**Musical dancing toy robot: product brief**

**Who and why**
- For children from about four years, bought as a low-price gift.
- It sings, flashes its lights and dances by itself on a table or hard floor indoors. Both feet and both arms take part.

**What it must do**
- Sway and shuffle 80 to 110 times a minute, without falling over, and stand wherever it stops.
- Change the song at one push on the body.
- Let the child set the arms by hand. Holding the feet or forcing an arm must break nothing.
- Play for 4 hours on one set of cells.

**Limits**
- At most 190 mm tall and 115 mm wide, for the shelf box.
- At most 350 g with cells.
- Supply 4.5 V from three replaceable AA cells, each up to 14.5 mm across and 50.5 mm long. The cells can be reached only with a tool.

**Safety**
- Sold under ISO 8124-1 and IEC 62115.
- Hands, head details and push controls take a 70 N pull or push without coming off.
- Moving parts must not trap a child's finger.

**Volume and cost**
- 100,000 a year.
- Factory cost at most 4.50 US dollars, without cells and packing.

**Who makes it**
- A toy moulder with its own toolroom. Its moulds open straight; a moving side core must earn its place.
- Final assembly is by hand, with short training and no soldering on that line.

---

## What the dance asks of the drive

At the brief's limit of 350 g the robot weighs 3.4 N. I want a visible sway from a small crank. With the feet 43 mm apart and each moving 1.8 mm up and down in opposition, one foot stands up to 3.6 mm lower than the other. The body then tilts by atan(3.6/43) = 4.8 degrees. A throw of 2.5 mm would give 6.6 degrees, but a stroke of 5 mm always lets in the 5 mm rod that stands for a small finger.

If one foot carries everything, the crank lifts 3.4 N × 1.8 mm = 6.1 mN m. Shuffling with friction near 1 asks as much again. The drive must therefore give about 12 mN m at roughly 90 rpm.

The other load case is the child: 70 N on a hand, an ear or the button, and feet held while the motor runs.

## Choosing how it moves

| Question | Option | At the brief's limits | Verdict |
|---|---|---|---|
| Motors | One each for feet and arms | Second motor, driver and leads | Lost on cost |
| | One for all | Arms driven from the hip motion | Chosen |
| Legs | Rocking on a fixed peg 14.2 mm ahead of the crank | 1.8 mm of lift tilts the sole 7 degrees; toe or heel drops 3.7 mm | Lost: it pitches as much as it sways |
| | Kept upright, moving in a circle | Soles stay square to the body | Chosen |
| Reduction, 68:1 | Worm, about one third efficient | 0.5 × 68 × 0.33 = 11 mN m | Lost: under 12 |
| | Four spur stages, about two thirds | 0.5 × 68 × 0.67 = 23 mN m | Chosen |
| Cells | In the head | 69 g raised 69 mm lifts the centre of mass of a 350 g robot by 14 mm | Lost |
| | Upright in the torso's back | Low over the feet | Chosen |

## Stacking it into 190 by 115 mm

The cells set the torso. Contacts and springs bring the bay to 55 mm, and the torso to 69 mm high. Three cells side by side take 45 mm of its width. The gearbox stands ahead of them and the main board ahead of that, in a torso 58 mm deep. Speaker, switch and lights go in the head.

From the middle outward come half the gearbox (17 mm), the leg (centred at 21.5), the hip slide (to 25.4), the shoulder lever (to 29.1), the torso's side and the arm. The arms end about 52 mm out.

## Keeping the soles flat without ankles

Each leg has an eye on an eccentric of 1.8 mm throw. A pin on the same eccentric lifts a hip slide, which rides on two pegs of the gearbox and can only rise and fall. The leg's fork holds a peg on that slide, 14.2 mm ahead of the crank. Eye and peg rise together, so the leg cannot swing. Three running fits of 0.1 mm a side allow 0.3/12.4 = 1.4 degrees of lean when the eye is nearest the peg.

The eccentrics stand half a turn apart, set by two opposed flats on the shaft. TPE pads at toe and heel carry the robot.

## Gears, and a clutch for held feet

A size 130 motor gives about 0.5 mN m at 8,000 rpm on 4.5 V. Stages of 8:32, 12:28, 10:27 and 10:27 make 68:1, so the crank can turn at 118 rpm. With 10:30 as the second stage it would turn at 91, and at only 73 once the cells are down to 1.2 V each. The main board pulses the motor to a mean of 3.6 V, which holds the crank at 94 rpm.

At stall the motor could put some 120 mN m into the train. The output gear therefore drives the shaft through six ramped dogs under a 7 N spring. They should slip near 70 mN m, an estimate still to be tested. At that torque the last teeth see 70/6.75 = 10 N over 3.4 mm of face, or 10/(3.4 × 0.5 × 0.3) = 20 MPa. Acetal yields near 60 MPa, so it bears that whenever the feet are held.

## Arms that dance and can be posed

A pin on each hip slide rocks a 10 mm lever: 1.8/10 gives 10 degrees each way. The arm sits on its lever by friction: 7 N × 0.2 × 3.7 mm × 2 faces = 10 mN m. A 10 g arm with its weight 20 mm out needs 2 mN m, so it follows the dance and yields to a hand.

The hard case is 70 N sideways on the claw, 44 mm from the shoulder: 3.1 N m. The hollow journal, 11 mm outside and 7.6 inside, has a section modulus of 101 mm³ and sees 31 MPa. Against the strength of ABS that leaves less than 1.5, so arms and claws are PC, which bears about 60 MPa. An inner bearing lengthens the shoulder's bore to 7 mm, which still means at least 440 N at each end.

## Materials and processes at 100,000 a year

| Pieces | Material | Process | What it asks of the shape |
|---|---|---|---|
| Torso, head, shoes, soles, door, panel, button, ears, speaker clamp | ABS | Injection moulding | Draft, straight pull; bearings split at the seams |
| Face plate | PC | Injection moulding | Flat back, two screw posts |
| Arms, claws | PC | Injection moulding | Arm halves meet on one plane; claw's stem cored from both sides |
| Gear case and cover | ABS | Injection moulding | All pins and shafts parallel to the pull |
| Gears, clutch hub, spring seat, eccentrics, levers | Acetal | Injection moulding | Wheel and pinion in one core |
| Legs | Acetal | Injection moulding | The one side core, for the foot's screw |
| Hip slides | PA6 | Injection moulding | Flat plate, pegs along the pull |
| Grip pads | TPE | Injection moulding | Flange at the back |
| Crankshaft | Steel C10C | Cold heading | Collar and flats formed, seats knurled |
| Cell contacts | Steel DC01, nickelled | Stamping | Tabs bent over in the shell |
| Clutch and shoulder springs | Stainless steel 304 | Coiling | |
| Cell springs | Spring steel, nickelled | Coiling | |
| Face film; speaker pad | PET; foam | Die cutting | |
| Boards | FR4 | Etching, soldering | |

Cost decides for moulded acetal gears on plain steel pins, without ball bearings, and for a headed crankshaft instead of a turned one. Motor, speaker, switches, LEDs, plugs, pins and screws are bought.

## Wires that never flex

Ten wires join the groups, six of them through the fixed neck. None crosses a moving joint. They are soldered or crimped beforehand and end in keyed plugs, so the final line only plugs them in. The slide switch in the back of the head cuts the supply.

## Building and opening it

1. Lay the torso front on its face; add panel, button and main board.
2. Lay in the closed head and plug it in.
3. Lay in the finished drive with its legs and plug in the motor.
4. Lay in each arm; its lever's fork drops over the slide's pin.
5. Plug in the battery lead and close the back with four screws.
6. Push on the feet and screw them; add cells and door.

Four screws from behind open the torso again. The door's screw stays in the door.

## Check against the brief

The model does not yet have the changes called for below to shoulder ribs, upper torso screw joints, claw stems, shoe tops and collars, nor the circuit and program.

- **Sway rate:** 94 a minute by calculation at rated load. Gearing alone would give 118 × 1.6/1.5 = 126 on fresh cells of 1.6 V each, above the 110, so the main board reads their voltage and pulses the motor to a mean of 3.6 V. At 1.2 V each it runs unpulsed, at 118 × 3.6/4.5 = 94. Below that it slows, and reaches 80 at about 1.02 V each. The 80 at the end of their life is to be tested.
- **Not falling over:** to be tested. With the centre of mass an estimated 78 mm up, a full sway moves it 6.5 mm away from the inner tread edge of the lower foot, which lies 10.5 mm from the middle. That leaves about 10.5 + 6.5 = 17 mm to this nearer line of support. So at rest it stands wherever the crank stops: the pads reach at least 17 mm fore and aft, and the cells draw the centre of mass back by only 69 × 20/270 = 5 mm.
- **Song at one push:** the chest button is drawn, and its key closes after 0.2 + 1 = 1.2 mm of the 1.4 mm of travel. The circuit and program that sing, flash and change the song aren't in the model yet and have to be worked out.
- **Arms set by hand, held feet:** both slip; the slip torques are to be tested. An arm forced against the head no longer slips, so the stronger shoulder must bear that too.
- **Playing time, 4 h:** to be tested. It needs 4 × 0.3 A = 1.2 Ah; alkaline AA cells hold about 2 Ah.
- **Height and width:** met, about 170 and 103 mm of the 190 and 115 allowed.
- **Mass:** met by estimate. The budget is 270 g; heavier mouldings could bring it to about 310 g, still under 350 g.
- **4.5 V from AA cells, reached with a tool:** met, by 3 × 1.5 V behind a screwed door. Cells of 14.5 by 50.5 mm fit the bay's 14.8 mm of depth and leave each spring 3.2 mm, above its closed length of 2.3 mm.
- **70 N:** not yet met. In PC the journal's 31 MPa leaves 60/31 = 1.9. The claw's stem is also highly stressed, and gains from the PC too. The flanges of ears and button see 70/(75 × 1.6) = 0.6 and 70/(62 × 1.1) = 1 MPa in shear, far below the 20 MPa or more that ABS bears. But the upper torso screws may see an estimated 670 N, and an arm could still come away in a child's grip. The ribs behind the shoulder journals and the upper torso screw joints must be made stronger before release. Rib thickness, screw bosses and thread length have to be worked out for these loads, in the little room beside the levers, and so has the section of the claw's stem; pull tests must confirm arms, claws, shoulders, ears and button.
- **Finger traps:** not yet met. The shoe's collar, with its rim rounded, follows the torso's underside. The gap between them closes to about 0.7 mm and opens to 0.7 + 3.6 + 0.3 = 4.6 mm; the 0.3 is there because the collar is flat and the underside curved. Play in the leg can add about 0.3 mm. At 4.9 mm only 0.1 mm is left to the 5 mm rod, which moulding tolerances can use up, so the collar's height and the throw must be set anew from a tolerance sum. Outside the collar, over instep and heel, the gap runs from about 14 to 10 mm, so a finger 12 mm thick can go in and be pinched. Before any sale, the shoe's top must come down by 3 mm round the collar, so that the gap closes only to about 10 + 3 = 13 mm, and a toy laboratory must judge both places.
- **ISO 8124-1 and IEC 62115:** to be tested.
- **100,000 a year:** the processes suit it. It means some 400 robots a working day, for which mould cavities and assembly places are still to be planned.
- **Straight moulds, no soldering on the line:** met, with one side core, in the leg.
- **4.50 dollars:** not costed. Mouldings, bought parts and assembly time must be priced before release. One motor, moulded gears and plain bearings serve it.

design.py (build123d, millimetres) builds the pieces and their assembly, and ends with product, the parts list, where each made piece names the folder of its shop programs. Its other words: bodies: what moves as one, the first standing still; joins: how the copies of a body hold; joints: a tree, each at 0 in the pose drawn; holds_by: the pair that keeps a setting, or hand, or load; stops: copies that meet at the end of a range; loops: pins that close a linkage; couples: gears, screws, belts and cables; followers: pushed along until they touch; cables: drawn only; order: each copy with the way it comes from, and how far; show: about six seconds of the product at work; set: formed after fitting; along: threaded on before the wire is fixed; yearly: how many are made in a year; spec: the ratings, loads, sizes and flows of such a product; turn: leaves its place by turning; drives: what moves each axis; tools: tool points with their payload. Part 1 of 3:

FILE: design.py
"""Singing and dancing toy robot: one motor moves both feet in circles, so that it sways and shuffles, and swings both arms."""

import functools
import math

from build123d import *


UP, DOWN, FRONT, BACK, LEFT = (0, 0, 1), (0, 0, -1), (0, -1, 0), (0, 1, 0), (1, 0, 0)
SIDES = (1, -1)  # the robot's left and right
ON_BASE = (Align.CENTER, Align.CENTER, Align.MIN)
UNDER = (Align.CENTER, Align.CENTER, Align.MAX)

# Mouldings
WALL, SEAT, RIB = 2, 1.4, 1.1  # shell, floor under a screw head, rib at its tip
DRAFT, SHELL_DRAFT = 0.6, 1
GAP = 0.15  # round a piece that lies in another
LEAD_IN, FUNNEL = 0.3, 0.8  # chamfer on bores and pegs, and where a piece goes in blind
LIP_H, LIP_GAP = 1.5, 0.1  # stepped joint between two shells

# Tapping screws: thread, length, head, head height, pilot, clearance, boss, well
BIG_D, BIG_L, BIG_HEAD, BIG_HEAD_H, BIG_PILOT, BIG_CLEAR, BIG_BOSS, BIG_WELL = 2.6, 8, 4.9, 2.15, 2.1, 2.9, 5.4, 5.6
SMALL_D, SMALL_L, SMALL_HEAD, SMALL_HEAD_H, SMALL_PILOT, SMALL_CLEAR, SMALL_BOSS, SMALL_WELL = 2.2, 6.5, 4.2, 1.8, 1.75, 2.5, 4.6, 4.8
KEEP_D, KEEP_L, KEEP_HEAD, KEEP_HEAD_H, KEEP_PILOT = 2, 5, 3.8, 1.7, 1.6  # washer-head screws that keep the hip slides on
KEEP_WASHER, BIG_WASHER, WASHER_T = 6.5, 8, 0.6

# Keyed plugs and sockets of the JST ZH series, 1 A
PLUG_PITCH, PLUG_PIN, PLUG_HOLE, PLUG_TAIL, PLUG_GRIP, PLUG_WALL = 1.5, 0.5, 0.73, 1, 1.1, 0.5  # the tails are clipped; the grip stands out of the socket
SOCKET_ACROSS, SOCKET_H = (-2.2, 1.3), 4.5  # two ways, entered from the top: its sides from the line of the pins
PLUG_PINCH = 0.04  # the friction lock
SIDE_SOCKET, HEAD_WAYS = (12, 6, 3.7), 6  # entered from the side
WIRE_D, POWER_WIRE_D, WIRE_GRIP = 0.9, 1, 3  # 28 and 26 AWG; the depth of the slots that hold them

# Head, about its middle. Rows: y, half width, height above and below the middle, fullness above and below
HEAD_Z, FACE_Y, NAPE_Y = 136, -29.3, 28
HEAD_SEAM = (0, 42.4, 33.4, 32.5, 3.6, 4.7)
HEAD_ROWS = [(FACE_Y, 36.2, 26.4, 26.8, 4.6, 5.6), (-27.8, 39, 29.8, 29.5, 4.5, 5.4), (-25, 40.3, 31.7, 31, 4.15, 5.2), (-13, 41.5, 32.8, 31.9, 3.75, 4.9), HEAD_SEAM,
             (10, 42.1, 32.1, 32.1, 3.5, 4.7), (18, 41.3, 30, 31.2, 3.6, 4.7), (24.5, 39.4, 27, 28.8, 3.8, 4.6), (NAPE_Y, 35, 22, 24.4, 3.8, 4.5)]
HEAD_WALLS = [1.6, 1.6, 1.6, 1.65, 1.95, 1.85, 1.6, 1.6, 1.6]  # at each row: thicker at the stepped joint
HEAD_LEAN = 0.03  # the brow is narrower than the chin
FACE = (FACE_Y, 35.2, 25.3, 25.8, 4.6, 5.6)
FACE_T, FILM_T, FILM_HOLE, FACE_FLOOR_Y = 1.5, 0.2, 5, -26.3
FACE_SCREWS = [(s * 29, -7) for s in SIDES]
EYE_WINDOWS, EYE_WINDOW = [(s * 14, 1) for s in SIDES], (20, 26, 8)  # let the light through to the film
EAR_Z, EAR_D, EAR_TOP, EAR_T, EAR_RIM = -2.7, 24, 45.2, 1.4, 1.6
EAR_RING = [(18, 40), (13.8, 43.4), (11, 44)]  # radius, x
EAR_FLANGE_D, EAR_FLANGE = 27.5, (38.2, 39.8)
EAR_FINGERS, EAR_FINGER_Y, EAR_FINGER_W = (-6, 6), 7, 4  # ribs that keep the ear's flange
HEAD_SCREWS, HEAD_SEAT_Y = [(s * 26, z) for s in SIDES for z in (17, -18)], -14
NECK_W, NECK_FRONT, NECK_BACK, NECK_R = 45, 14.5, 17.5, 6
SPIGOT_W, SPIGOT_HALF, SPIGOT_FLANGE, SPIGOT_FLANGE_T = 24, 9, 2, 1.5  # the neck's end, trapped in the torso
SPEAKER_Z, SPEAKER_D, SPEAKER_H, SPEAKER_OPEN, SPEAKER_LIFT = 5, 28, 5, 24, 1
SOUND_SLOTS, SOUND_SLOT_W = [(-8, 14), (-4, 20), (0, 22), (4, 20), (8, 14)], 2  # height, length
CLAMP_SPAN, CLAMP_W, CLAMP_T, FOAM_T, FOAM_SQUEEZED = 38, 8, 2, 2, 1.4
SWITCH_Z, SWITCH_SPAN, SWITCH_BODY, SWITCH_PLATE = -16, 15, (10.4, 5.8, 5), (19.5, 5.8, 0.4)  # SS12F15
SWITCH_LEVER, SWITCH_TRAVEL, SWITCH_PITCH, SWITCH_POST, SWITCH_SCREW_L = (3, 3, 9), 3, 3, 4.6, 5
BOARD_T, BOARD_R, BOARD_HOLE = 1.2, 1, 2.4
LIGHT_BOARD, LIGHT_Z, LIGHT_Y, LIGHT_SCREWS = (66, 13), 4, -11, [(s * 29, 0) for s in SIDES]
LEDS, LED_PITCH = [(x, 0) for x in (-19, -9, 9, 19)], 2.54
LIGHT_SOCKET = (0, -4, 0)  # x, y and turn on the board's back

# Torso, with its seam on y = 0
TORSO_TOP, TORSO_BOTTOM, TORSO_BACK = 100.5, 31.2, 29
SHOULDER_HALF, HIP_HALF, HIP_Z, SIDE_BOW, TOP_BOW = 34.7, 38.7, 36.8, 1.1, 0.4
SHOULDER_R, HIP_R, FRONT_R, BACK_R = 6.5, 9, 5.8, 3
BACK_TAPER = (2.3, 0.5)  # how far the back draws in at the shoulders and at the hips
BELLY_R, BELLY_Y, BELLY_Z = 122, -29.4, 50  # the front is part of a sphere
PANEL_TOP_HALF, PANEL_HALF, PANEL_LOW, PANEL_BOW, PANEL_R, PANEL_END_Y = 25.5, 28, 45, 2.6, 9, -11
PANEL_PROUD, PANEL_SUNK, PANEL_BACK = 0.8, 0.6, 0.55
PANEL_SCREWS, PANEL_POST = [(s * x, z) for s in SIDES for x, z in ((15.2, 50), (21.6, 80))], 5.6
BUTTON_Z, BUTTON, BUTTON_PROUD, BUTTON_T, BUTTON_FLANGE = 78, (16, 15, 2.5), 2.3, 1.3, 1.4
BUTTON_PLAY, BUTTON_FEET = 0.2, (7.4, 5)  # x and height of two feet, which land on the board and spare the key
KEY_H, KEY_TRAVEL = 5, 1.2  # the key closes after 1, and its rubber plunger gives the rest
TORSO_SCREWS, TORSO_SEAT_Y = [(s * 30.2, z) for s in SIDES for z in (48, 77.5)], -4
TORSO_FLOOR, TORSO_SCREW_L = 2.4, 10  # under the heads of these screws, which hold the shoulder bearings shut
LEG_OPENING = (7.8, 5, 8)  # width, ahead of and behind the seam
HIP_NOTCH = (1.5, 43.6)  # width, top; too narrow to add to the finger gap over the shoe's collar
CRADLE_LOW, CRADLE_HIGH, CRADLE_TIP, CRADLE_SIDE = (9, 30, 52), (15.7, 87, 101), -2, (55, 63.5, -12.5, 2.2)  # ribs that hold the gearbox
MAIN_BOARD, MAIN_Z, MAIN_Y, MAIN_SCREWS = (32, 30), 69, -19.1, [(s * 12, -11) for s in SIDES]
WING_END, WING, WING_REST = 31.5, (-4.5, 3.5), (25, 3)  # two wings carry sockets out beside the drive, and lie on a post each
WING_SOCKETS = {"Battery": (29.2, -1.25, 90), "Motor": (-29.2, -1.25, 270)}  # x, y and turn on the board's back
WIRE_HOLE = 0.9
WEB_SLOT_X, LOW_CLIPS, LOW_CLIP_Z = 25.1, (-12, 12), 36.4  # slots that grip the battery lead
FENCE = (29, 63)  # x and top of the wall that keeps that lead's loop from the crank

# Bay for three cells of IEC size LR6 (AA)
CELL_D, CELL_L, CELL_PITCH, CELL_Y = 14.3, 50.3, 15, 20.1
BAY_W, BAY_L, BAY_Z, BAY_FLOOR_Y, BAY_WALL = 45, 55, 67, 12.7, 1.2
DOOR, DOOR_T, DOOR_SCREW, DOOR_CUP, DOOR_CUP_Y = (47.6, 57.4, 1.5), 1.5, (29.2, 63), 7.8, 25
DOOR_THREAD, DOOR_SCREW_L, DOOR_HEAD, DOOR_WAIST, DOOR_KEEPER = 2.5, 8, (5, 2.1), (1.8, 4.4), 2.1  # captive M2.5 screw: its thread is screwed once through the keeper hole, then its waist runs there
INSERT_D, INSERT_L, INSERT_BOSS = 3.5, 4, 7
CUP_WEB = 6.5  # joins the pocket of the door's screw to the bay and the side wall
DOOR_HOOKS, HOOK = (57, 69), (2.2, 7, 1.3)  # heights; reach, width, thickness
CONTACT_T, CONTACT_W, CONKEY_H, CONTACT_SLOT, KEEPER = 0.38, 13, 12, 0.5, (4.4, 1.45)
DIMPLE_D, DIMPLE_H = 2.6, 0.5  # reaches a plus pole between the keepers, which stop a reversed cell; it also centres a spring
TAB_W, TAB_R, TAB_EYE, TABS = 2.4, 0.3, 1.3, {"end": (-4.4, 2.8, 1), "bridge": (0, 1.2, -1)}  # x, length and way of the end that is bent under the floor
CELL_SPRING = dict(wire=0.45, outer=4.8, active_coils=3, free_length=7, fitted_length=BAY_L - CELL_L - 2 * CONTACT_T - DIMPLE_H)  # cylindrical, not conical

# Gearbox, about the crank's axis: x to the back, y up, z to the robot's left
CRANK_Y, CRANK_Z = 1.5, 58
BOX_HALF, BOX_WALL, BOX_PLATE, BOX_R = 17, 1.4, 1.5, 3.4
BOX_OUTLINE = [(9.8, 37.4), (-18.5, 37), (-18.5, -9), (-8, -20.8), (4.2, -21.1), (9.8, -6)]
BOARD_REST = (2.8, 2.4, 24)  # height, width, length
BOX_SCREWS = [(-15.4, 33.9), (6.9, 8.8), (-2.5, -13)]
BOX_SINKS = [0, 0, SMALL_HEAD_H]  # the leg sweeps over the lowest screw's head
MOTOR_RIB_X = 4  # two ribs over the motor's can, and two crush ribs under it
MOTOR_CLIP, MOTOR_CLIP_PEG = (4.5, 19), (2, 3.2)  # two pegs grip the motor's lead
MODULE, SHIFT, BACKLASH, PRESSURE_ANGLE, CENTRE_PLAY = 0.5, 0.3, 0.04, 20, 0.02
PINION_ADDENDUM, WHEEL_ADDENDUM, DEDENDUM = 0.95, 1.1, 1.2  # contact ratio 1.1 or more when the bores' play parts the gears
STAGES = [(8, 32), (12, 28), (10, 27), (10, 27)]  # pinion and wheel, from the motor on
STAGE_WAYS = (90, 64, 85, 186)  # from each wheel toward its pinion
GEAR_FACES = [(9.8, 12.8, 15.2), (6.2, 10.1, 12.4), (0.5, 6.7, 9.4)]  # each compound gear: pinion's end, shoulder, wheel's face
PINION_FACES, OUTPUT_FACES = (11.6, 15.3), (1.2, 4.6)
PIN_D, PIN_L, PIN_END, GEAR_BORE, PIN_BOSS, END_PLAY = 2, 22, 17.4, 2.1, 4.3, 0.2
PIN_SOCKET, PIN_SEAT = 2.02, 2.8  # each pin is held at both ends, in a seat without draft
GREASE_POCKET = (2.6, 1.2)  # it keeps the longest gear's bore short enough to mould without draft
PINION_PRESS = 0.04  # 2 % strain, within what acetal bears
MOTOR_D, MOTOR_FLATS, MOTOR_L, MOTOR_CAP, MOTOR_TABS, MOTOR_TAB_X = 20.1, 15.1, 25, 5, 3, 6.6  # size 130
MOTOR_SHAFT, MOTOR_SHAFT_L, MOTOR_BOSS, MOTOR_BOSS_H, MOTOR_RPM = 2, 9, 6.1, 1.6, 6400  # at the mean of 3.6 V to which the main board pulses it
SHAFT_D, SHAFT_HALF, SHAFT_BORE, PRESS = 3, 21.2, 3.1, 0.08
SHAFT_SEAT, SHAFT_COLLAR, SHAFT_FLAT = 3.2, (4.4, 2.3), 0.5  # knurled seats on both sides of a collar; the two flats face opposite ways
CLUTCH_D, CLUTCH_T, SLEEVE_D, SLEEVE_END = 9.8, 1.6, 5.2, -3
DOGS, DOG_R, DOG, DOG_RAMP = 6, 3.85, (1.7, 2.2, 0.6), 35
CLUTCH_SPRING = dict(wire=0.6, outer=7, active_coils=4, free_length=15, fitted_length=8.5)  # 7 N: the greased dogs slip at about 70 N mm, nearly six times what the dance asks
SPRING_SEAT = (8, 1.4, 4.5, 5.4)  # diameter, flange, length, hub

# Legs and shoes. A leg's eye runs on its eccentric and its fork on a peg of the hip slide, which can only rise and fall:
# so the leg cannot swing, the sole stays square to the torso, and the robot stands wherever the crank stops
THROW, FORK_X, FORK_HALF, FORK_OVER, FORK_ROOT_R = 1.8, -14.2, 6.8, 0.8, 4
GUIDES, GUIDE_D, GUIDE_POST = [(-10.5, -12.5), (-10.5, 14)], 4, 5.4  # two pegs on each side of the gearbox
SLIDE_T, SLIDE_RIM, SLIDE_PLATE = 2.4, 1.8, (-8.5, 6.5)
LEG_X, LEG_T, LEG_L, LEG_W, LEG_RIBS, LEG_RIM = 21.5, 2.5, 48, 6, 7, 1.9
LEG_RAILS, LEG_TAPER = 9, (2, 18)  # below the eye: where the ribs start, and where the blade draws in to the shank
ECCENTRIC_D, ECCENTRIC_HUB, ECCENTRIC_FLANGE, CRANK_PIN_D = 10.6, 6, (13.4, 1), 4.6
RUN = 0.2  # on the diameter of a moulded bearing
SOCKET_TOP = 20  # of the sole's socket for the leg
PAD_T, SOLE_T, SHOE_WALL = 1, 1.6, 1.4
SHOE_ROWS = [(PAD_T + SOLE_T, 18.4, 29.6, 2.7), (7, 17.9, 28.7, 2.7), (12, 16.7, 26.3, 2.6), (16.5, 14.6, 22.5, 2.5), (20, 11, 17, 2.4), (21.8, 5, 8, 2.3)]  # z, half width, half length, fullness
COLLAR_ROWS, COLLAR_Z, COLLAR_SLOPE, COLLAR_R = [(14, 2.4, 11.4, 12.5), (34, -0.8, 7.2, 9)], 30.4, 9, 0.7  # z, middle, half width, half length; the top follows the torso's underside and keeps the gap under 5
TOE_LINE, GROOVE_W, GROOVE_DEEP = 12.8, 0.6, 0.25
SOLE_SCREWS, SOLE_SEAT_Z = [(0, s * 13.3) for s in SIDES], 7
SOLE_BEVEL, SOLE_LIP = (3, 0.6), (SHOE_WALL + 0.3, 0.9)  # the bevel keeps the hard rim off the floor while the robot sways 5 degrees
TREAD_INSET, TREAD_Y, PAD_FLANGE, PAD_EYE, PAD_RIBS = 4.4, 18.2, (1.2, 1.1), 12, (7, 16)  # toe and heel pads, trapped between sole and shoe

# Arms, about the shoulder's axis. Rows: front edge (y, z), back edge (y, z), thickness outside and inside the joint of the halves
SHOULDER_Z, ARM_X, ARM_SPLAY, ARM_WALL, FOREARM_Z, WRIST_Y, WRIST_D = 88, 42, 0.16, 1.5, -20, -32.5, 12.4
ARM_ROWS = [(-3, 8, 2.2, 8, 2, 2), (-5.6, 7, 4.7, 7, 3.6, 3.6), (-8.1, 4.5, 7, 4.5, 5.2, 4.4), (-10, 0, 8.3, 0, 6.5, 4.8), (-11.3, -5, 8.5, -8, 7.1, 5.1),
            (-12.3, -8.8, 7, -17, 6.9, 5.5), (-13.6, -11.3, 1.8, -24, 6.6, 5.8), (-16.4, -12.7, -7, -26.7, 6.5, 6.1), (-22, -13.2, -18, -26.6, 6.4, 6.2),
            (WRIST_Y - 1, FOREARM_Z + WRIST_D / 2, WRIST_Y - 1, FOREARM_Z - WRIST_D / 2, WRIST_D / 2, WRIST_D / 2)]
ARM_LINES = [[(-12.5, -4.6), (-3, 0.8), (8, 4.6)], [(WRIST_Y, FOREARM_Z), (-13, FOREARM_Z), (-4, -18.6), (2.5, -13), (4.5, -5), (4, 1.7)]]  # round the shoulder cap, along the arm
ARM_SCREWS, ARM_PIN, ARM_PIN_D = [(-0.5, -13), (-15.5, FOREARM_Z)], (-8, FOREARM_Z), 2
ARM_LIFT, ARM_SETTING = 6.5, (-183, 70.5)  # the left arm stands raised and the right one lowered by ARM_LIFT; by hand they turn until they meet the head
CLAW, CLAW_HOLE, CLAW_SLIT, CLAW_GRIP, CUFF_T = (11.4, 10.6, 9), 7, 2.8, 48, 1.8  # the slit opens CLAW_GRIP degrees toward the other hand
CLAW_STEM, CLAW_FLANGE, WRIST_WALL, BULKHEAD_Y = 5.2, (8.8, 1.6), 1.8, -22.3  # a square stem; its flange lies behind a bulkhead, next to the forearm's screw
JOURNAL_D, JOURNAL_CORE, JOURNAL_NECK, STUB_D, STUB_END = 11, 7.6, 9.4, 5.4, 22.1
BEARING_LAND, BEARING_RIBS, BEARING_RIB_T = (29.3, 31.3), (-3.6, 0, 3.6), 1.4  # an inner bearing makes the shoulder's bore 7 long, and holds the journal's neck endwise
LEVER_L, LEVER_HUB, LEVER_FACES, LEVER_T, LEVER_PIN_D, LEVER_FORK = 10, 11.6, (26.4, 29.1), 2.1, 3.6, (3, 2)  # the fork's reach past the pin, and its prongs
SHOULDER_SPRING = dict(wire=0.6, outer=7.2, active_coils=2.5, free_length=8.8, fitted_length=LEVER_FACES[0] - STUB_END)  # 7 N: the arm slips on its lever at 10 N mm

# Sizes that follow from these
NAPE_IN = NAPE_Y - HEAD_WALLS[-1]
SPEAKER_Y = NAPE_IN - SPEAKER_LIFT
CLAMP_Y = SPEAKER_Y - SPEAKER_H - FOAM_SQUEEZED
RECESS_Y = FACE_Y + FACE_T + FILM_T
FACE_POST_Y = FACE_Y + FACE_T + SMALL_L - 1
NECK_LOW = TORSO_TOP + RUN - HEAD_Z
SPIGOT_LOW = TORSO_TOP - WALL - 0.3 - SPIGOT_FLANGE_T - HEAD_Z
BAY_ENDS = {s: BAY_Z + s * BAY_L / 2 for s in SIDES}
CONTACTS = [("bridge", -CELL_PITCH / 2, 1), ("end", CELL_PITCH, 1), ("end", -CELL_PITCH, -1), ("bridge", CELL_PITCH / 2, -1)]  # kind, x, top or bottom
CELLS = [(-CELL_PITCH, 1), (0, -1), (CELL_PITCH, 1)]  # x, the way its plus pole points
BUTTON_TRAVEL = BUTTON_PLAY + KEY_TRAVEL
BOX_IN = BOX_HALF - BOX_PLATE
MOTOR_FACE = MOTOR_L - BOX_IN
RATIO = math.prod(wheel / pinion for pinion, wheel in STAGES)
LEG_IN, LEG_OUT = LEG_X - LEG_T / 2 - GAP, LEG_X + LEG_T / 2 + GAP  # the faces that a leg runs between
SLIDE_IN, PEG_END = LEG_OUT + RUN / 2, LEG_OUT + SLIDE_T + RUN
LEVER_PIN = (-LEVER_L - CRANK_Y, SHOULDER_Z - CRANK_Z)
TAIL_Z = CRANK_Z - LEG_L
SOLE_SEATS = [*[(x, y, SOLE_SEAT_Z) for x, y in SOLE_SCREWS], (0, 0, TAIL_Z)]
INSERT_Y = DOOR_CUP_Y + SEAT - DOOR_WAIST[1]
WRIST_X = ARM_X - ARM_SPLAY * FOREARM_Z
ARM_SEATS = [(x, y, round(ARM_X - ARM_SPLAY * y - 1.6, 1)) for x, y in ARM_SCREWS]
HOOK_Y = TORSO_BACK - WALL - GAP
CONTACT_EYE = (TABS["end"][0], -BAY_WALL - TAB_R - CONTACT_T, CONTACT_T + TAB_R + TABS["end"][1] - TAB_EYE)
SEAT_FACE = OUTPUT_FACES[0] - CLUTCH_SPRING["fitted_length"]
CASE_BEARING = SEAT_FACE - SPRING_SEAT[2] - 2 * END_PLAY
SHAFT_KNURLS = [(SEAT_FACE - SPRING_SEAT[2], SLEEVE_END - SHAFT_COLLAR[1]), (SLEEVE_END, OUTPUT_FACES[1] + CLUTCH_T)]


def polar(radius, angle, about=(0, 0)):
    return about[0] + radius * math.cos(math.radians(angle)), about[1] + radius * math.sin(math.radians(angle))


AXES = [(0, 0)]  # motor, first, second and third gear, crank
for teeth, way in zip(STAGES[::-1], STAGE_WAYS[::-1]):
    AXES.insert(0, polar(MODULE * sum(teeth) / 2 + CENTRE_PLAY, way, AXES[0]))


# ---------------------------------------------------------------- features that many pieces share

def slope(angle):
    return math.tan(math.radians(angle))


def post(at, way, d, length, draft=DRAFT):
    """A boss or a core pin, d across where it starts. It widens by the draft, or narrows if that is negative."""
    plane = Plane(origin=at, z_dir=way)
    return Solid.make_cone(d / 2, d / 2 + length * slope(draft), length, plane) if draft else Solid.make_cylinder(d / 2, length, plane)


def mouth(at, way, d, lead=LEAD_IN):
    """The chamfer that leads into a hole."""
    return post(at, way, d + 2 * lead, lead, -45)


def peg(at, way, d, length, draft=DRAFT, lead=LEAD_IN):
    """A post from its chamfered tip."""
    return post(at, way, d - 2 * lead, lead, 45).fuse(post(Vector(at) + Vector(way) * lead, way, d, length - lead, draft))


def rib(at, way, width, height, length, draft=DRAFT, radius=0):
    """The same with a rectangular section, its width along x."""
    grow = max(length * slope(draft), 0)
    plane = Plane(origin=Vector(at) + Vector(way) * length, x_dir=LEFT, z_dir=-Vector(way)) if grow else Plane(origin=at, x_dir=LEFT, z_dir=way)
    with BuildPart() as part:
        with BuildSketch(plane) as section:
            Rectangle(width + 2 * grow, height + 2 * grow)
            if radius:
                fillet(section.vertices(), radius + grow)
        extrude(amount=length, taper=abs(draft))
    return part.part


def block(x, y, z):
    """A box between two values on each axis."""
    return Solid.make_box(*(abs(b - a) for a, b in (x, y, z)), Plane((min(x), min(y), min(z))))


def astride(x, width, z, front, back, radius=0):
    """A block across the seam of two shells, with draft toward both."""
    with BuildPart() as part:
        for way, length in ((FRONT, front), (BACK, back)):
            add(rib((x, 0, sum(z) / 2), way, width, z[1] - z[0], length, -DRAFT))
        if radius:
            ends = part.faces().sort_by(Axis.Y)
            fillet([e for face in (ends[0], ends[-1]) for e in face.edges().filter_by(Axis.Z)], radius)
    return part.part


def across(y):
    """The upright plane at y, seen from the front."""
    return Plane.XZ.offset(-y)


def oval(half, up, down, full_up, full_down, lean=0, other_half=None, count=32):
    """Points round a full oval: a fullness of 2 is an ellipse, 6 nearly a rectangle."""
    points = []
    for k in range(count):
        c, s = polar(1, 360 * (k + 0.5) / count - 90)
        full, high = (full_up, up) if s > 0 else (full_down, down)
        r = (abs(c) ** full + abs(s) ** full) ** (-1 / full)
        points.append(Vector((other_half if other_half and c < 0 else half) * r * c * (1 - lean * r * s), high * r * s))
    return points


def loop(points):
    return Wire([Edge.make_spline(points, periodic=True, parameters=list(range(len(points) + 1)))])


def eased(rows, count, sizes):
    """Rows at even steps on a smooth curve through the given ones; their first sizes values measure the step."""
    steps = [math.dist(a[:sizes], b[:sizes]) for a, b in zip(rows, rows[1:])]
    rates = [[(v - u) / h for u, v in zip(a, b)] for a, b, h in zip(rows, rows[1:], steps)]
    slopes = [rates[0], *([2 * p * q / (p + q) if p * q > 0 else 0 for p, q in zip(a, b)] for a, b in zip(rates, rates[1:])), rates[-1]]
    out = []
    for i in range(count):
        s, k = i * sum(steps) / (count - 1), 0
        while k < len(steps) - 1 and s > steps[k]:
            s, k = s - steps[k], k + 1
        t, h = s / steps[k], steps[k]
        out.append([(1 + 2 * t) * (1 - t) ** 2 * a + t * (1 - t) ** 2 * h * p + t * t * (3 - 2 * t) * b + t * t * (t - 1) * h * q
                    for a, b, p, q in zip(rows[k], rows[k + 1], slopes[k], slopes[k + 1])])
    return out


def thinned(rows, walls, sizes):
    """The rows of the surface that lies so much further in: each has its station, then so many half sizes."""
    out = []
    for k, (row, wall) in enumerate(zip(rows, walls)):
        a, b = rows[max(k - 1, 0)], rows[min(k + 1, len(rows) - 1)]
        lean = math.atan2(sum(b[1:sizes + 1]) - sum(a[1:sizes + 1]), sizes * (b[0] - a[0]))
        out.append([row[0] + wall * math.sin(lean), *(v - wall * math.cos(lean) for v in row[1:sizes + 1]), *row[sizes + 1:]])
    return out


def screw_wells(places, seat_y, back_y, floor=SEAT):
    """The wells in a back shell, down to the floors that the screw heads bear on."""
    return [post((x, seat_y + floor, z), BACK, BIG_WELL, back_y + 1 - seat_y - floor) for x, z in places]


def well_tubes(places, seat_y, back_y):
    return [post((x, seat_y, z), BACK, BIG_WELL + 2 * RIB, back_y - seat_y) for x, z in places]


# ---------------------------------------------------------------- head

def head_section(y, half, up, down, full_up, full_down, inset=0):
    return Face(across(y) * loop(oval(half - inset, up - inset, down - inset, full_up, full_down, HEAD_LEAN)))


@functools.cache
def head_body(share=0):
    """The head's skin, or what lies inside that share of its wall."""
    rows = thinned(HEAD_ROWS, [share * wall for wall in HEAD_WALLS], 3)
    rows[-1][0] = NAPE_Y - share * HEAD_WALLS[-1]
    with BuildPart() as head:
        loft([head_section(*row) for row in eased(rows, 26, 3)])
        if share:
            split(bisect_by=across(FACE_FLOOR_Y - (1 - share) * HEAD_WALLS[0] / 2), keep=Keep.BOTTOM)
    return head.part


def head_openings():
    """The ear holes and the hollow of the neck, half in each shell."""
    return [post((-EAR_TOP, 0, EAR_Z), LEFT, EAR_D + 2 * GAP, 2 * EAR_TOP, 0),
            astride(0, NECK_W - 2 * WALL, (NECK_LOW + WALL, NECK_LOW + 10), NECK_FRONT - WALL, NECK_BACK - WALL, NECK_R - WALL),
            astride(0, SPIGOT_W - 2 * SEAT, (SPIGOT_LOW - 1, NECK_LOW + 3), SPIGOT_HALF - SEAT, SPIGOT_HALF - SEAT, 2)]


@functools.cache
def head_shell():
    with BuildPart() as shell:
        add(head_body())
        with BuildSketch(Plane.XZ.shift_origin((0, 0, EAR_Z))):
            Polygon(*[(x, r) for r, x in EAR_RING], (EAR_RING[-1][1], 0), (EAR_RING[0][1], 0), align=None)
            mirror(about=Plane.YZ)
        revolve(axis=Axis((0, 0, EAR_Z), LEFT))
        add(astride(0, NECK_W, (NECK_LOW, NECK_LOW + 8), NECK_FRONT, NECK_BACK, NECK_R))
        add(astride(0, SPIGOT_W, (SPIGOT_LOW + 0.5, NECK_LOW + 1), SPIGOT_HALF, SPIGOT_HALF, 3))
        add(astride(0, SPIGOT_W + 2 * SPIGOT_FLANGE, (SPIGOT_LOW, SPIGOT_LOW + SPIGOT_FLANGE_T), SPIGOT_HALF + SPIGOT_FLANGE, SPIGOT_HALF + SPIGOT_FLANGE, 3))
        add(head_body(1), mode=Mode.SUBTRACT)
        for opening in head_openings():
            add(opening, mode=Mode.SUBTRACT)
    return shell.part


def ear_fingers(way):
    """Notched ribs on the side walls; the ear's flange lies in the notches."""
    behind = EAR_FLANGE[0] - GAP
    with BuildPart() as fingers:
        for s in SIDES:
            for z in EAR_FINGERS:
                add(rib((s * behind, way[1] * EAR_FINGER_Y, EAR_Z + z), way, 2 * EAR_FINGER_W, RIB, 22))
            add(post((s * behind, 0, EAR_Z), (s, 0, 0), EAR_FLANGE_D + 2 * RUN, 10, 0), mode=Mode.SUBTRACT)
    return fingers.part


def face_recess():
    """The recess for face plate and film, with the sockets for the plate's posts."""
    with BuildPart() as recess:
        extrude(head_section(RECESS_Y, *FACE[1:], -GAP), RECESS_Y - FACE_Y + 1, dir=FRONT)
        for x, z in FACE_SCREWS:
            add(post((x, FACE_POST_Y, z), FRONT, SMALL_BOSS + 2 * GAP, FACE_POST_Y - FACE_Y))
    return recess.part


def make_head_front():
    with BuildPart() as inside:
        add(ear_fingers(FRONT))
        for x, z in HEAD_SCREWS:
            add(post((x, HEAD_SEAT_Y, z), FRONT, BIG_BOSS, HEAD_SEAT_Y - FACE_Y))
        for x, z in FACE_SCREWS:
            add(post((x, FACE_POST_Y + SEAT, z), FRONT, SMALL_BOSS + 2 * GAP + 2 * RIB, FACE_POST_Y + SEAT - FACE_Y))
        for x, z in LIGHT_SCREWS:
            add(post((x, LIGHT_Y - BOARD_T, LIGHT_Z + z), FRONT, SMALL_BOSS, LIGHT_Y - FACE_Y))
        add(head_body(0.5), mode=Mode.INTERSECT)
    with BuildPart() as front:
        add(head_shell())
        split(bisect_by=Plane.XZ)
        extrude(head_section(*HEAD_SEAM, (max(HEAD_WALLS) - LIP_GAP) / 2), LIP_H + LIP_GAP, dir=FRONT, mode=Mode.SUBTRACT)
        add(inside.part)
        add(face_recess(), mode=Mode.SUBTRACT)
        with BuildSketch(across(FACE_POST_Y + SEAT)):
            with Locations(*EYE_WINDOWS):
                RectangleRounded(*EYE_WINDOW)
            with Locations(*FACE_SCREWS):
                Circle(SMALL_CLEAR / 2)
        extrude(amount=FACE_POST_Y + SEAT - FACE_Y, mode=Mode.SUBTRACT)
        add([post((x, HEAD_SEAT_Y, z), FRONT, BIG_PILOT, HEAD_SEAT_Y - FACE_FLOOR_Y - 0.5, -DRAFT) for x, z in HEAD_SCREWS], mode=Mode.SUBTRACT)
        add([post((x, LIGHT_Y - BOARD_T, LIGHT_Z + z), FRONT, SMALL_PILOT, LIGHT_Y - BOARD_T - FACE_FLOOR_Y - 0.5, -DRAFT) for x, z in LIGHT_SCREWS], mode=Mode.SUBTRACT)
    return front.part


def make_head_back():
    posts = [((s * CLAMP_SPAN / 2, CLAMP_Y, SPEAKER_Z), NAPE_IN - CLAMP_Y) for s in SIDES]
    posts += [((s * SWITCH_SPAN / 2, NAPE_IN - SWITCH_POST, SWITCH_Z), SWITCH_POST) for s in SIDES]
    with BuildPart() as inside:
        add(ear_fingers(BACK))
        add(well_tubes(HEAD_SCREWS, HEAD_SEAT_Y, NAPE_Y))
        add([post(at, BACK, SMALL_BOSS, high + 1) for at, high in posts])
        add(post((0, SPEAKER_Y - 1.6, SPEAKER_Z), BACK, SPEAKER_D + 2 * GAP + 2 * RIB, 4))
        add(head_body(0.5), mode=Mode.INTERSECT)
    with BuildPart() as rebate:
        add(block((-50, 50), (-50, 0), (-50, 50)))
        extrude(head_section(*HEAD_SEAM, (max(HEAD_WALLS) + LIP_GAP) / 2), LIP_H, dir=FRONT, mode=Mode.SUBTRACT)
    with BuildPart() as back:
        add(head_shell())
        add(rebate.part, mode=Mode.SUBTRACT)
        add(inside.part)
        add(screw_wells(HEAD_SCREWS, HEAD_SEAT_Y, NAPE_Y), mode=Mode.SUBTRACT)
        add([post((x, HEAD_SEAT_Y, z), BACK, BIG_CLEAR, SEAT, 0) for x, z in HEAD_SCREWS], mode=Mode.SUBTRACT)
        add([post(at, BACK, SMALL_PILOT, high + 0.6, -DRAFT) for at, high in posts], mode=Mode.SUBTRACT)
        add(post((0, SPEAKER_Y, SPEAKER_Z), FRONT, SPEAKER_D + 2 * GAP, 2), mode=Mode.SUBTRACT)
        add(post((0, NAPE_IN, SPEAKER_Z), FRONT, SPEAKER_OPEN, 2), mode=Mode.SUBTRACT)
        with BuildSketch(across(NAPE_Y)):
            for z, length in SOUND_SLOTS:
                with Locations((0, SPEAKER_Z + z)):
                    SlotOverall(length, SOUND_SLOT_W)
            with Locations((0, SWITCH_Z)):
                RectangleRounded(SWITCH_LEVER[0] + SWITCH_TRAVEL + 1, SWITCH_LEVER[1] + 1, 0.5)
        extrude(amount=HEAD_WALLS[-1], mode=Mode.SUBTRACT)
    return back.part


def make_face_plate():
    with BuildPart() as plate:
        extrude(head_section(*FACE), FACE_T, dir=BACK)
        for x, z in FACE_SCREWS:
            add(post((x, FACE_POST_Y, z), FRONT, SMALL_BOSS, FACE_POST_Y - FACE_Y - FACE_T))
            add(post((x, FACE_POST_Y, z), FRONT, SMALL_PILOT, FACE_POST_Y - FACE_Y - FACE_T + 0.3, -DRAFT), mode=Mode.SUBTRACT)
    return plate.part


def make_face_film():
    """Spreads the light of the LEDs behind the face."""
    with BuildPart() as film:
        with BuildSketch():
            add(Face(loop(oval(*(v - RUN for v in FACE[1:4]), *FACE[4:], HEAD_LEAN))))
            with Locations(*FACE_SCREWS):
                Circle(FILM_HOLE / 2, mode=Mode.SUBTRACT)
        extrude(amount=FILM_T)
    return film.part


def make_ear():
    """A shallow dome inside a narrow rim."""
    r, high, flange = EAR_D / 2, EAR_TOP - EAR_FLANGE[0], EAR_FLANGE[1] - EAR_FLANGE[0]
    with BuildPart() as ear:
        with BuildSketch(Plane.XZ):
            with BuildLine():
                Polyline((0, high - EAR_T), (r - EAR_T - 0.1, high - EAR_T - 0.6), (r - EAR_T, 0), (EAR_FLANGE_D / 2, 0), (EAR_FLANGE_D / 2, flange), (r, flange),
                         (r - 0.1, high - 0.7), (r - 0.6, high - 0.2), (r - EAR_RIM, high - 0.2), (r - EAR_RIM - 0.2, high - 0.55))
                TangentArc((0, high), (r - EAR_RIM - 0.2, high - 0.55), tangent=(1, 0))
                Line((0, high), (0, high - EAR_T))
            make_face()
        revolve(axis=Axis.Z)
    return ear.part


def make_speaker_clamp():
    with BuildPart() as clamp:
        with BuildSketch():
            SlotCenterToCenter(CLAMP_SPAN, CLAMP_W)
            with GridLocations(CLAMP_SPAN, 0, 2, 1):
                Circle(SMALL_CLEAR / 2, mode=Mode.SUBTRACT)
        extrude(amount=CLAMP_T)
        add([rib((0, s * CLAMP_W / 4, CLAMP_T + 1.5), DOWN, CLAMP_SPAN - CLAMP_W, RIB, 1.5) for s in SIDES])
    return clamp.part


def make_speaker_pad():
    """Self-adhesive foam between clamp and magnet, as cut: it keeps the speaker from buzzing."""
    with BuildPart() as pad:
        Cylinder(CLAMP_W / 2, FOAM_T, align=ON_BASE)
    return pad.part


def socket_pins(x, y, turn):
    """Where the plus and the minus pin of a two-way socket pass through the board."""
    return [polar(s * PLUG_PITCH / 2, turn, (x, y)) for s in SIDES]


def light_outline():
    x, y = (side / 2 for side in LIGHT_BOARD)
    return [(x, -y), (x, y), (-x, y), (-x, -y)]


def main_outline():
    x, y = (side / 2 for side in MAIN_BOARD)
    half = [(x, -y), (x, WING[0]), (WING_END, WING[0]), (WING_END, WING[1]), (x, WING[1]), (x, y)]
    return half + [(-u, v) for u, v in half[::-1]]


def bare_board(corners, screws, sockets, leads=()):
    with BuildPart() as board:
        with BuildSketch() as outline:
            Polygon(*corners, align=None)
            fillet(outline.vertices(), BOARD_R)
            for places, d in ((screws, BOARD_HOLE), ([pin for socket in sockets for pin in socket_pins(*socket)], PLUG_HOLE), (leads, WIRE_HOLE)):
                if places:
                    with Locations(*places):
                        Circle(d / 2, mode=Mode.SUBTRACT)
        extrude(amount=BOARD_T)
    return board.part


def make_light_board():
    return bare_board(light_outline(), LIGHT_SCREWS, [LIGHT_SOCKET], [(x + s * LED_PITCH / 2, y) for x, y in LEDS for s in SIDES])


def make_main_board():
    return bare_board(main_outline(), MAIN_SCREWS, WING_SOCKETS.values())


# ---------------------------------------------------------------- torso

def torso_section(y, inset, top_in=0, hip_in=0):
    """The torso seen from the front: bowed sides and bottom, round corners."""
    shoulder = (SHOULDER_HALF - inset - top_in, TORSO_TOP - TOP_BOW - inset - hip_in)
    hip = (HIP_HALF - inset - hip_in, HIP_Z + 0.7 * (inset + hip_in))
    waist = ((shoulder[0] + hip[0]) / 2 + SIDE_BOW, (shoulder[1] + hip[1]) / 2)
    with BuildSketch(across(y)) as section:
        with BuildLine():
            ThreePointArc((-shoulder[0], shoulder[1]), (0, shoulder[1] + TOP_BOW), shoulder)
            ThreePointArc((-hip[0], hip[1]), (0, TORSO_BOTTOM + inset + hip_in), hip)
            for s in SIDES:
                ThreePointArc(*[(s * x, z) for x, z in (shoulder, waist, hip)])
        make_face()
        fillet(section.vertices().group_by(Axis.Y)[-1], SHOULDER_R - inset)
        fillet(section.vertices().group_by(Axis.Y)[0], HIP_R - inset)
    return section.sketch.face()


def belly(inset):
    return Solid.make_sphere(BELLY_R - inset).moved(Location((0, BELLY_Y + BELLY_R, BELLY_Z), (0, 0, 90)))


def belly_y(x, z, inset):
    return BELLY_Y + BELLY_R - math.sqrt((BELLY_R - inset) ** 2 - x ** 2 - (z - BELLY_Z) ** 2)


@functools.cache
def chest_body(inset=0):
    """The front half of the torso, or what lies so far inside it."""
    with BuildPart() as chest:
        extrude(torso_section(0, inset), 2 - BELLY_Y, dir=FRONT, taper=SHELL_DRAFT)
        add(belly(inset), mode=Mode.INTERSECT)
        fillet(chest.faces().filter_by(GeomType.SPHERE).edges(), FRONT_R - inset)
    return chest.part


@functools.cache
def back_body(inset=0):
    """The back half, from the tip of its lip."""
    with BuildPart() as back:
        loft([torso_section(-LIP_H, inset), torso_section(TORSO_BACK - inset, inset, *BACK_TAPER)], ruled=True)
        fillet(back.faces().sort_by(Axis.Y)[-1].edges(), BACK_R - inset)
    return back.part


def panel_prism(grow):
    """The chest panel's outline, drawn out to the front."""
    top, low = (PANEL_TOP_HALF + grow, TORSO_TOP + 3), (PANEL_HALF + grow, PANEL_LOW + PANEL_BOW - grow)
    with BuildPart() as prism:
        with BuildSketch(across(PANEL_END_Y + grow)) as outline:
            with BuildLine():
                Line((-top[0], top[1]), top)
                ThreePointArc((-low[0], low[1]), (0, PANEL_LOW - grow), low)
                for s in SIDES:
                    ThreePointArc((s * top[0], top[1]), (s * ((top[0] + low[0]) / 2 + 0.6), (top[1] + low[1]) / 2), (s * low[0], low[1]))
            make_face()
            fillet(outline.vertices().group_by(Axis.Y)[0], PANEL_R + grow)
        extrude(amount=-BELLY_Y)
    return prism.part


def panel_seat_y(x, z):
    return round(belly_y(x, z, PANEL_SUNK) + PANEL_POST, 1)


def panel_sockets():
    return [post((x, panel_seat_y(x, z), z), FRONT, SMALL_BOSS + 2 * GAP, PANEL_POST + 3) for x, z in PANEL_SCREWS]


def shoulder_bores():
    """They taper as the journals do, and step in at the land."""
    low, high = BEARING_LAND
    return [post((s * x, 0, SHOULDER_Z), (s, 0, 0), d + RUN, length) for s in SIDES for x, d, length in ((low - 0.5, JOURNAL_NECK, high - low + 0.5), (high, JOURNAL_D, 7))]


def bearing_walls():
    """The front half of each shoulder's inner bearing: a wall from the screw post up to the torso's top, notched for the journal's neck."""
    low, high = BEARING_LAND
    x, z = TORSO_SCREWS[1]
    with BuildPart() as walls:
        for y, bottom in ((0, z + BIG_WELL / 2 + RIB + 2 * GAP), (TORSO_SEAT_Y - GAP, z + BIG_PILOT)):  # it steps round the back shell's well
            add([rib((s * (low + high) / 2, y, (bottom + TORSO_TOP) / 2), FRONT, high - low, TORSO_TOP - bottom, -BELLY_Y) for s in SIDES])
        add(block((-HIP_HALF, HIP_HALF), (-LIP_H - LIP_GAP, 0), (SHOULDER_Z + JOURNAL_D / 2 + SEAT, TORSO_TOP)), mode=Mode.SUBTRACT)  # clears its lip
    return walls.part


def bearing_ribs():
    """The back half: ribs from the side wall inward."""
    with BuildPart() as ribs:
        add([rib((s * (BEARING_LAND[0] + 4), LIP_H, SHOULDER_Z + z), BACK, 8, BEARING_RIB_T, TORSO_BACK) for s in SIDES for z in BEARING_RIBS])
        add(shoulder_bores(), mode=Mode.SUBTRACT)
    return ribs.part


def torso_openings():
    """Shoulder bearings, neck hole and leg openings, half in each shell."""
    return [*shoulder_bores(),
            astride(0, SPIGOT_W + 2 * GAP, (TORSO_TOP - WALL - 1.5, TORSO_TOP + 1), SPIGOT_HALF + GAP, SPIGOT_HALF + GAP, 3),
            *[astride(s * LEG_X, LEG_OPENING[0], (TORSO_BOTTOM - 1, HIP_Z), *LEG_OPENING[1:], 1) for s in SIDES]]


def hip_notches():
    return [rib((s * (LEG_X + 10), -LIP_H, (TORSO_BOTTOM + HIP_NOTCH[1]) / 2), BACK, 20, HIP_NOTCH[1] - TORSO_BOTTOM, HIP_NOTCH[0] + LIP_H, -DRAFT) for s in SIDES]


def on_side(y, z, x=0, turn=0):
    """A place in a side view, with its z along the robot's x."""
    return Location(Plane.YZ) * Location((y, z, x), (0, 0, turn))


GEARBOX = on_side(CRANK_Y, CRANK_Z)


def make_torso_front():
    bottom, top = (CRANK_Z + end(y for x, y in BOX_OUTLINE) for end in (min, max))
    low, high, tip, thick = CRADLE_SIDE
    with BuildPart() as inside:
        for s in SIDES:
            for x, z0, z1 in (CRADLE_LOW, CRADLE_HIGH):
                add(rib((s * x, CRADLE_TIP, (z0 + z1) / 2), FRONT, RIB, z1 - z0, -BELLY_Y))
        add(GEARBOX * case_body(-GAP), mode=Mode.SUBTRACT)
        add(rib((0, CRADLE_TIP - 2 * FUNNEL, (bottom + top) / 2), BACK, 2 * BOX_HALF, top - bottom - 2 * GAP, 2 * FUNNEL, 30), mode=Mode.SUBTRACT)  # lead-ins
        add([rib((s * (BOX_HALF + GAP + thick / 2), tip, (low + high) / 2), FRONT, thick, high - low, tip - BELLY_Y) for s in SIDES])
        add(rib((0, tip - FUNNEL, (low + high) / 2), BACK, 2 * BOX_HALF, high - low + 2, FUNNEL, 50), mode=Mode.SUBTRACT)
        add(bearing_walls())
        add([post((s * WING_REST[0], MAIN_Y - BOARD_T, MAIN_Z + sum(WING) / 2), FRONT, WING_REST[1], 6) for s in SIDES])
        add([post((x, TORSO_SEAT_Y, z), FRONT, BIG_BOSS, -BELLY_Y) for x, z in TORSO_SCREWS])
        add([post((x, panel_seat_y(x, z) + SEAT, z), FRONT, SMALL_BOSS + 2 * GAP + 2 * RIB, 2 * PANEL_POST) for x, z in PANEL_SCREWS])
        add([post((x, MAIN_Y - BOARD_T, MAIN_Z + z), FRONT, SMALL_BOSS, 10) for x, z in MAIN_SCREWS])
        add(chest_body(WALL / 2), mode=Mode.INTERSECT)
    with BuildPart() as recess:
        add(panel_prism(GAP))
        add(chest_body(PANEL_SUNK), mode=Mode.SUBTRACT)
    with BuildPart() as front:
        add(chest_body())
        add(chest_body(WALL), mode=Mode.SUBTRACT)
        extrude(torso_section(0, (WALL - LIP_GAP) / 2), LIP_H + LIP_GAP, dir=FRONT, mode=Mode.SUBTRACT)
        add(recess.part, mode=Mode.SUBTRACT)
        add(inside.part)
        add(torso_openings(), mode=Mode.SUBTRACT)
        add(panel_sockets(), mode=Mode.SUBTRACT)
        add(button_prism(BUTTON_FLANGE + 2 * RUN), mode=Mode.SUBTRACT)
        add([post((x, panel_seat_y(x, z), z), BACK, SMALL_CLEAR, SEAT, 0) for x, z in PANEL_SCREWS], mode=Mode.SUBTRACT)
        add([post((x, TORSO_SEAT_Y, z), FRONT, BIG_PILOT, TORSO_SEAT_Y - belly_y(x, z, WALL + 1), -DRAFT) for x, z in TORSO_SCREWS], mode=Mode.SUBTRACT)
        add([post((x, MAIN_Y - BOARD_T, MAIN_Z + z), FRONT, SMALL_PILOT, SMALL_L - 0.5, -DRAFT) for x, z in MAIN_SCREWS], mode=Mode.SUBTRACT)
    return front.part


def door_outline(y, grow):
    with BuildSketch(across(y)) as outline:
        with Locations((0, BAY_Z)):
            RectangleRounded(DOOR[0] + 2 * grow, DOOR[1] + 2 * grow, DOOR[2] + grow)
        with Locations((DOOR_SCREW[0] - DOOR_CUP / 2, DOOR_SCREW[1])):
            SlotCenterToCenter(DOOR_CUP, DOOR_CUP + 0.6 + 2 * grow)
    return outline.sketch.face()


@functools.cache
def bay_room():
    """All that is open from the back: the bay, the slots for the contacts, the door's recess and the pocket for its screw."""
    deep = TORSO_BACK - BAY_FLOOR_Y
    with BuildPart() as room:
        add(rib((0, BAY_FLOOR_Y, BAY_Z), BACK, BAY_W, BAY_L, deep))
        for s in SIDES:
            add(rib((s * CELL_PITCH / 2, BAY_FLOOR_Y + 4, BAY_Z), FRONT, RIB, BAY_L - 10, 5), mode=Mode.SUBTRACT)  # between the cells
            for x in (-BAY_W / 2, s * CELL_PITCH / 2, BAY_W / 2):
                add(rib((x, BAY_FLOOR_Y, BAY_ENDS[s]), BACK, KEEPER[0], 2 * KEEPER[1], CONKEY_H, -DRAFT), mode=Mode.SUBTRACT)
        for kind, x, s in CONTACTS:
            wide = CONTACT_W + CELL_PITCH * (kind == "bridge")
            add(rib((x, BAY_FLOOR_Y, BAY_ENDS[s] - s * CONTACT_SLOT / 2), BACK, wide + RUN, CONTACT_SLOT, CONKEY_H + 1))
            add(rib((x - s * TABS[kind][0], BAY_FLOOR_Y, BAY_ENDS[s] - s * CONTACT_SLOT / 2), FRONT, TAB_W + RUN, CONTACT_SLOT, BAY_WALL + 0.3, 0))
        extrude(door_outline(TORSO_BACK - DOOR_T, GAP), DOOR_T + 1, dir=BACK)
        add(post((DOOR_SCREW[0], DOOR_CUP_Y, DOOR_SCREW[1]), BACK, DOOR_CUP + 2 * GAP, TORSO_BACK - DOOR_CUP_Y))
        add(post((DOOR_SCREW[0], INSERT_Y, DOOR_SCREW[1]), BACK, INSERT_D + 2 * RUN, DOOR_CUP_Y - INSERT_Y))
        add(post((DOOR_SCREW[0], INSERT_Y, DOOR_SCREW[1]), FRONT, INSERT_D, INSERT_L + 1, 0))
        add([block((-DOOR[0] / 2 - GAP, 1 - BAY_W / 2), (HOOK_Y - HOOK[2] - 0.5, TORSO_BACK), (z - HOOK[1] / 2 - RUN, z + HOOK[1] / 2 + RUN)) for z in DOOR_HOOKS])
    return room.part

def make_torso_back():
    floor = BAY_FLOOR_Y - BAY_WALL
    with BuildPart() as inside:
        add(rib((0, floor, BAY_Z), BACK, BAY_W + 2 * BAY_WALL - 0.1, BAY_L + 2 * BAY_WALL - 0.1, TORSO_BACK - floor, radius=1))
        extrude(door_outline(TORSO_BACK - DOOR_T - BAY_WALL, BAY_WALL), DOOR_T + BAY_WALL, dir=BACK)
        add(post((DOOR_SCREW[0], DOOR_CUP_Y - SEAT, DOOR_SCREW[1]), BACK, DOOR_CUP + 2 * SEAT, 5))
        add(rib(((BAY_W / 2 + HIP_HALF) / 2, DOOR_CUP_Y - SEAT, DOOR_SCREW[1]), BACK, HIP_HALF - BAY_W / 2, CUP_WEB, 5))
        add(post((DOOR_SCREW[0], INSERT_Y - INSERT_L - 1 - SEAT, DOOR_SCREW[1]), BACK, INSERT_BOSS, DOOR_SCREW_L + 1))
        add(well_tubes(TORSO_SCREWS, TORSO_SEAT_Y, TORSO_BACK))
        for x, z in TORSO_SCREWS:  # webs tie each well to the side wall and to the bay
            add(rib((math.copysign(abs(x) + 5, x), 0.5, z), BACK, 10, 3, TORSO_BACK))
            add(rib((math.copysign(abs(x) - 4, x), floor + 0.5, z), BACK, 6, 3, TORSO_BACK))
            if x > 0:
                add(rib((WEB_SLOT_X, floor + 0.5 + WIRE_GRIP, z), FRONT, POWER_WIRE_D, 4, WIRE_GRIP), mode=Mode.SUBTRACT)
        for x in LOW_CLIPS:
            add(rib((x, floor + 0.5, (TORSO_BOTTOM + BAY_ENDS[-1] - 0.5) / 2), BACK, RIB, BAY_ENDS[-1] - 0.5 - TORSO_BOTTOM, TORSO_BACK))
            add(rib((x, floor + 0.5 + WIRE_GRIP, LOW_CLIP_Z), FRONT, 2 * RIB, POWER_WIRE_D, WIRE_GRIP), mode=Mode.SUBTRACT)
        add(rib((FENCE[0], TORSO_SEAT_Y, (TORSO_SCREWS[0][1] + FENCE[1]) / 2), BACK, RIB, FENCE[1] - TORSO_SCREWS[0][1], TORSO_BACK - TORSO_SEAT_Y))
        add(bearing_ribs())
        add(back_body(WALL / 2).fuse(block((-35, 35), (TORSO_SEAT_Y, 0), (HIP_Z + 5, SHOULDER_Z))), mode=Mode.INTERSECT)
    with BuildPart() as rebate:
        add(block((-50, 50), (-5, 0), (0, 120)))
        extrude(torso_section(0, (WALL + LIP_GAP) / 2), 5, dir=FRONT, mode=Mode.SUBTRACT)
    with BuildPart() as back:
        add(back_body())
        add(back_body(WALL), mode=Mode.SUBTRACT)
        add(rebate.part, mode=Mode.SUBTRACT)
        add(torso_openings(), mode=Mode.SUBTRACT)
        add(hip_notches(), mode=Mode.SUBTRACT)
        add(inside.part)
        add(bay_room(), mode=Mode.SUBTRACT)
        add([block((-DOOR[0] / 2 - HOOK[0] - 1, -BAY_W / 2), (HOOK_Y - HOOK[2] - 0.5, TORSO_BACK - WALL), (z - HOOK[1] / 2 - RUN, z + HOOK[1] / 2 + RUN)) for z in DOOR_HOOKS], mode=Mode.SUBTRACT)
        add(screw_wells(TORSO_SCREWS, TORSO_SEAT_Y, TORSO_BACK, TORSO_FLOOR), mode=Mode.SUBTRACT)
        add([post((x, TORSO_SEAT_Y, z), BACK, BIG_CLEAR, TORSO_FLOOR, 0) for x, z in TORSO_SCREWS], mode=Mode.SUBTRACT)
    return back.part


def button_prism(grow):
    return rib((0, MAIN_Y, BUTTON_Z), FRONT, BUTTON[0] + 2 * grow, BUTTON[1] + 2 * grow, 12, 0, BUTTON[2] + grow)


def neck_notch():
    return astride(0, NECK_W + 2 * GAP, (TORSO_TOP - 2.5, TORSO_TOP + 4), NECK_FRONT + GAP, NECK_BACK, NECK_R + GAP)


def make_chest_panel():
    with BuildPart() as posts:
        add([post((x, panel_seat_y(x, z), z), FRONT, SMALL_BOSS, PANEL_POST + 3) for x, z in PANEL_SCREWS])
        add(belly(0), mode=Mode.INTERSECT)
    with BuildPart() as panel:
        add(chest_body(-PANEL_PROUD))
        add(chest_body(PANEL_BACK), mode=Mode.SUBTRACT)
        add(panel_prism(0), mode=Mode.INTERSECT)
        add(neck_notch(), mode=Mode.SUBTRACT)
        add(button_prism(RUN), mode=Mode.SUBTRACT)
        add(posts.part)
        add([post((x, panel_seat_y(x, z), z), FRONT, SMALL_PILOT, PANEL_POST + 0.1, -DRAFT) for x, z in PANEL_SCREWS], mode=Mode.SUBTRACT)
    return panel.part


def make_chest_button():
    with BuildPart() as flange:
        add(button_prism(BUTTON_FLANGE))
        add(belly(PANEL_SUNK), mode=Mode.INTERSECT)
    with BuildPart() as hollow:
        add(button_prism(-BUTTON_T))
        add(belly(BUTTON_T - BUTTON_PROUD), mode=Mode.INTERSECT)
        add(post((0, MAIN_Y - BOARD_T - KEY_H - BUTTON_PLAY, BUTTON_Z), FRONT, 3, 5), mode=Mode.SUBTRACT)  # the stem that presses the switch
    with BuildPart() as button:
        add(rib((0, belly_y(0, BUTTON_Z, 0) + 5, BUTTON_Z), FRONT, BUTTON[0] + 0.1, BUTTON[1] + 0.1, 12, -DRAFT, BUTTON[2]))
        add(belly(-BUTTON_PROUD), mode=Mode.INTERSECT)
        fillet(button.faces().filter_by(GeomType.SPHERE).edges(), 0.6)
        add(flange.part)
        add(belly(PANEL_SUNK + RIB), mode=Mode.SUBTRACT)
        add(hollow.part, mode=Mode.SUBTRACT)
        foot = MAIN_Y - BOARD_T - BUTTON_TRAVEL
        add([rib((s * BUTTON_FEET[0], foot, BUTTON_Z), FRONT, RIB, BUTTON_FEET[1], foot - belly_y(BUTTON_FEET[0], BUTTON_Z, PANEL_SUNK + RIB / 2)) for s in SIDES])
    return button.part


def door_well():
    return post((DOOR_SCREW[0], DOOR_CUP_Y + SEAT, DOOR_SCREW[1]), BACK, BIG_WELL, TORSO_BACK - DOOR_CUP_Y)


def make_battery_door():
    edge = -DOOR[0] / 2
    with BuildPart() as door:
        extrude(door_outline(TORSO_BACK - DOOR_T, 0), DOOR_T, dir=BACK)
        add(post((DOOR_SCREW[0], DOOR_CUP_Y, DOOR_SCREW[1]), BACK, DOOR_CUP, TORSO_BACK - DOOR_T - DOOR_CUP_Y))
        for z in DOOR_HOOKS:
            with BuildSketch(Plane.XY.offset(z)):
                Polygon((edge - HOOK[0], HOOK_Y), (edge - HOOK[0], HOOK_Y - HOOK[2]), (edge + 1.5, HOOK_Y - HOOK[2]),
                        (edge + 1.5, TORSO_BACK - DOOR_T), (edge, TORSO_BACK - DOOR_T), (edge, HOOK_Y), align=None)
            extrude(amount=HOOK[1] / 2, both=True)
        add(door_well(), mode=Mode.SUBTRACT)
        add(post((DOOR_SCREW[0], DOOR_CUP_Y, DOOR_SCREW[1]), BACK, DOOR_KEEPER, SEAT, 0), mode=Mode.SUBTRACT)
    return door.part


def tab_length(kind):
    return BAY_WALL + math.pi / 2 * (TAB_R + CONTACT_T / 2) + TABS[kind][1]


def contact_outline(kind, tab):
    """Corners (x, y, radius) of a contact with a tab so long, about the middle of the edge that stands on the bay's floor."""
    half = (CONTACT_W + CELL_PITCH * (kind == "bridge")) / 2
    near, far = TABS[kind][0] - TAB_W / 2, TABS[kind][0] + TAB_W / 2
    return [(-half, 0, 0.5), (near, 0, 0), (near, -tab, 0), (far, -tab, 0), (far, 0, 0), (half, 0, 0.5), (half, CONKEY_H, 1), (-half, CONKEY_H, 1)]


def dimples(kind):
    return [(x, CELL_Y - BAY_FLOOR_Y) for x in ([0] if kind == "end" else [-CELL_PITCH / 2, CELL_PITCH / 2])]
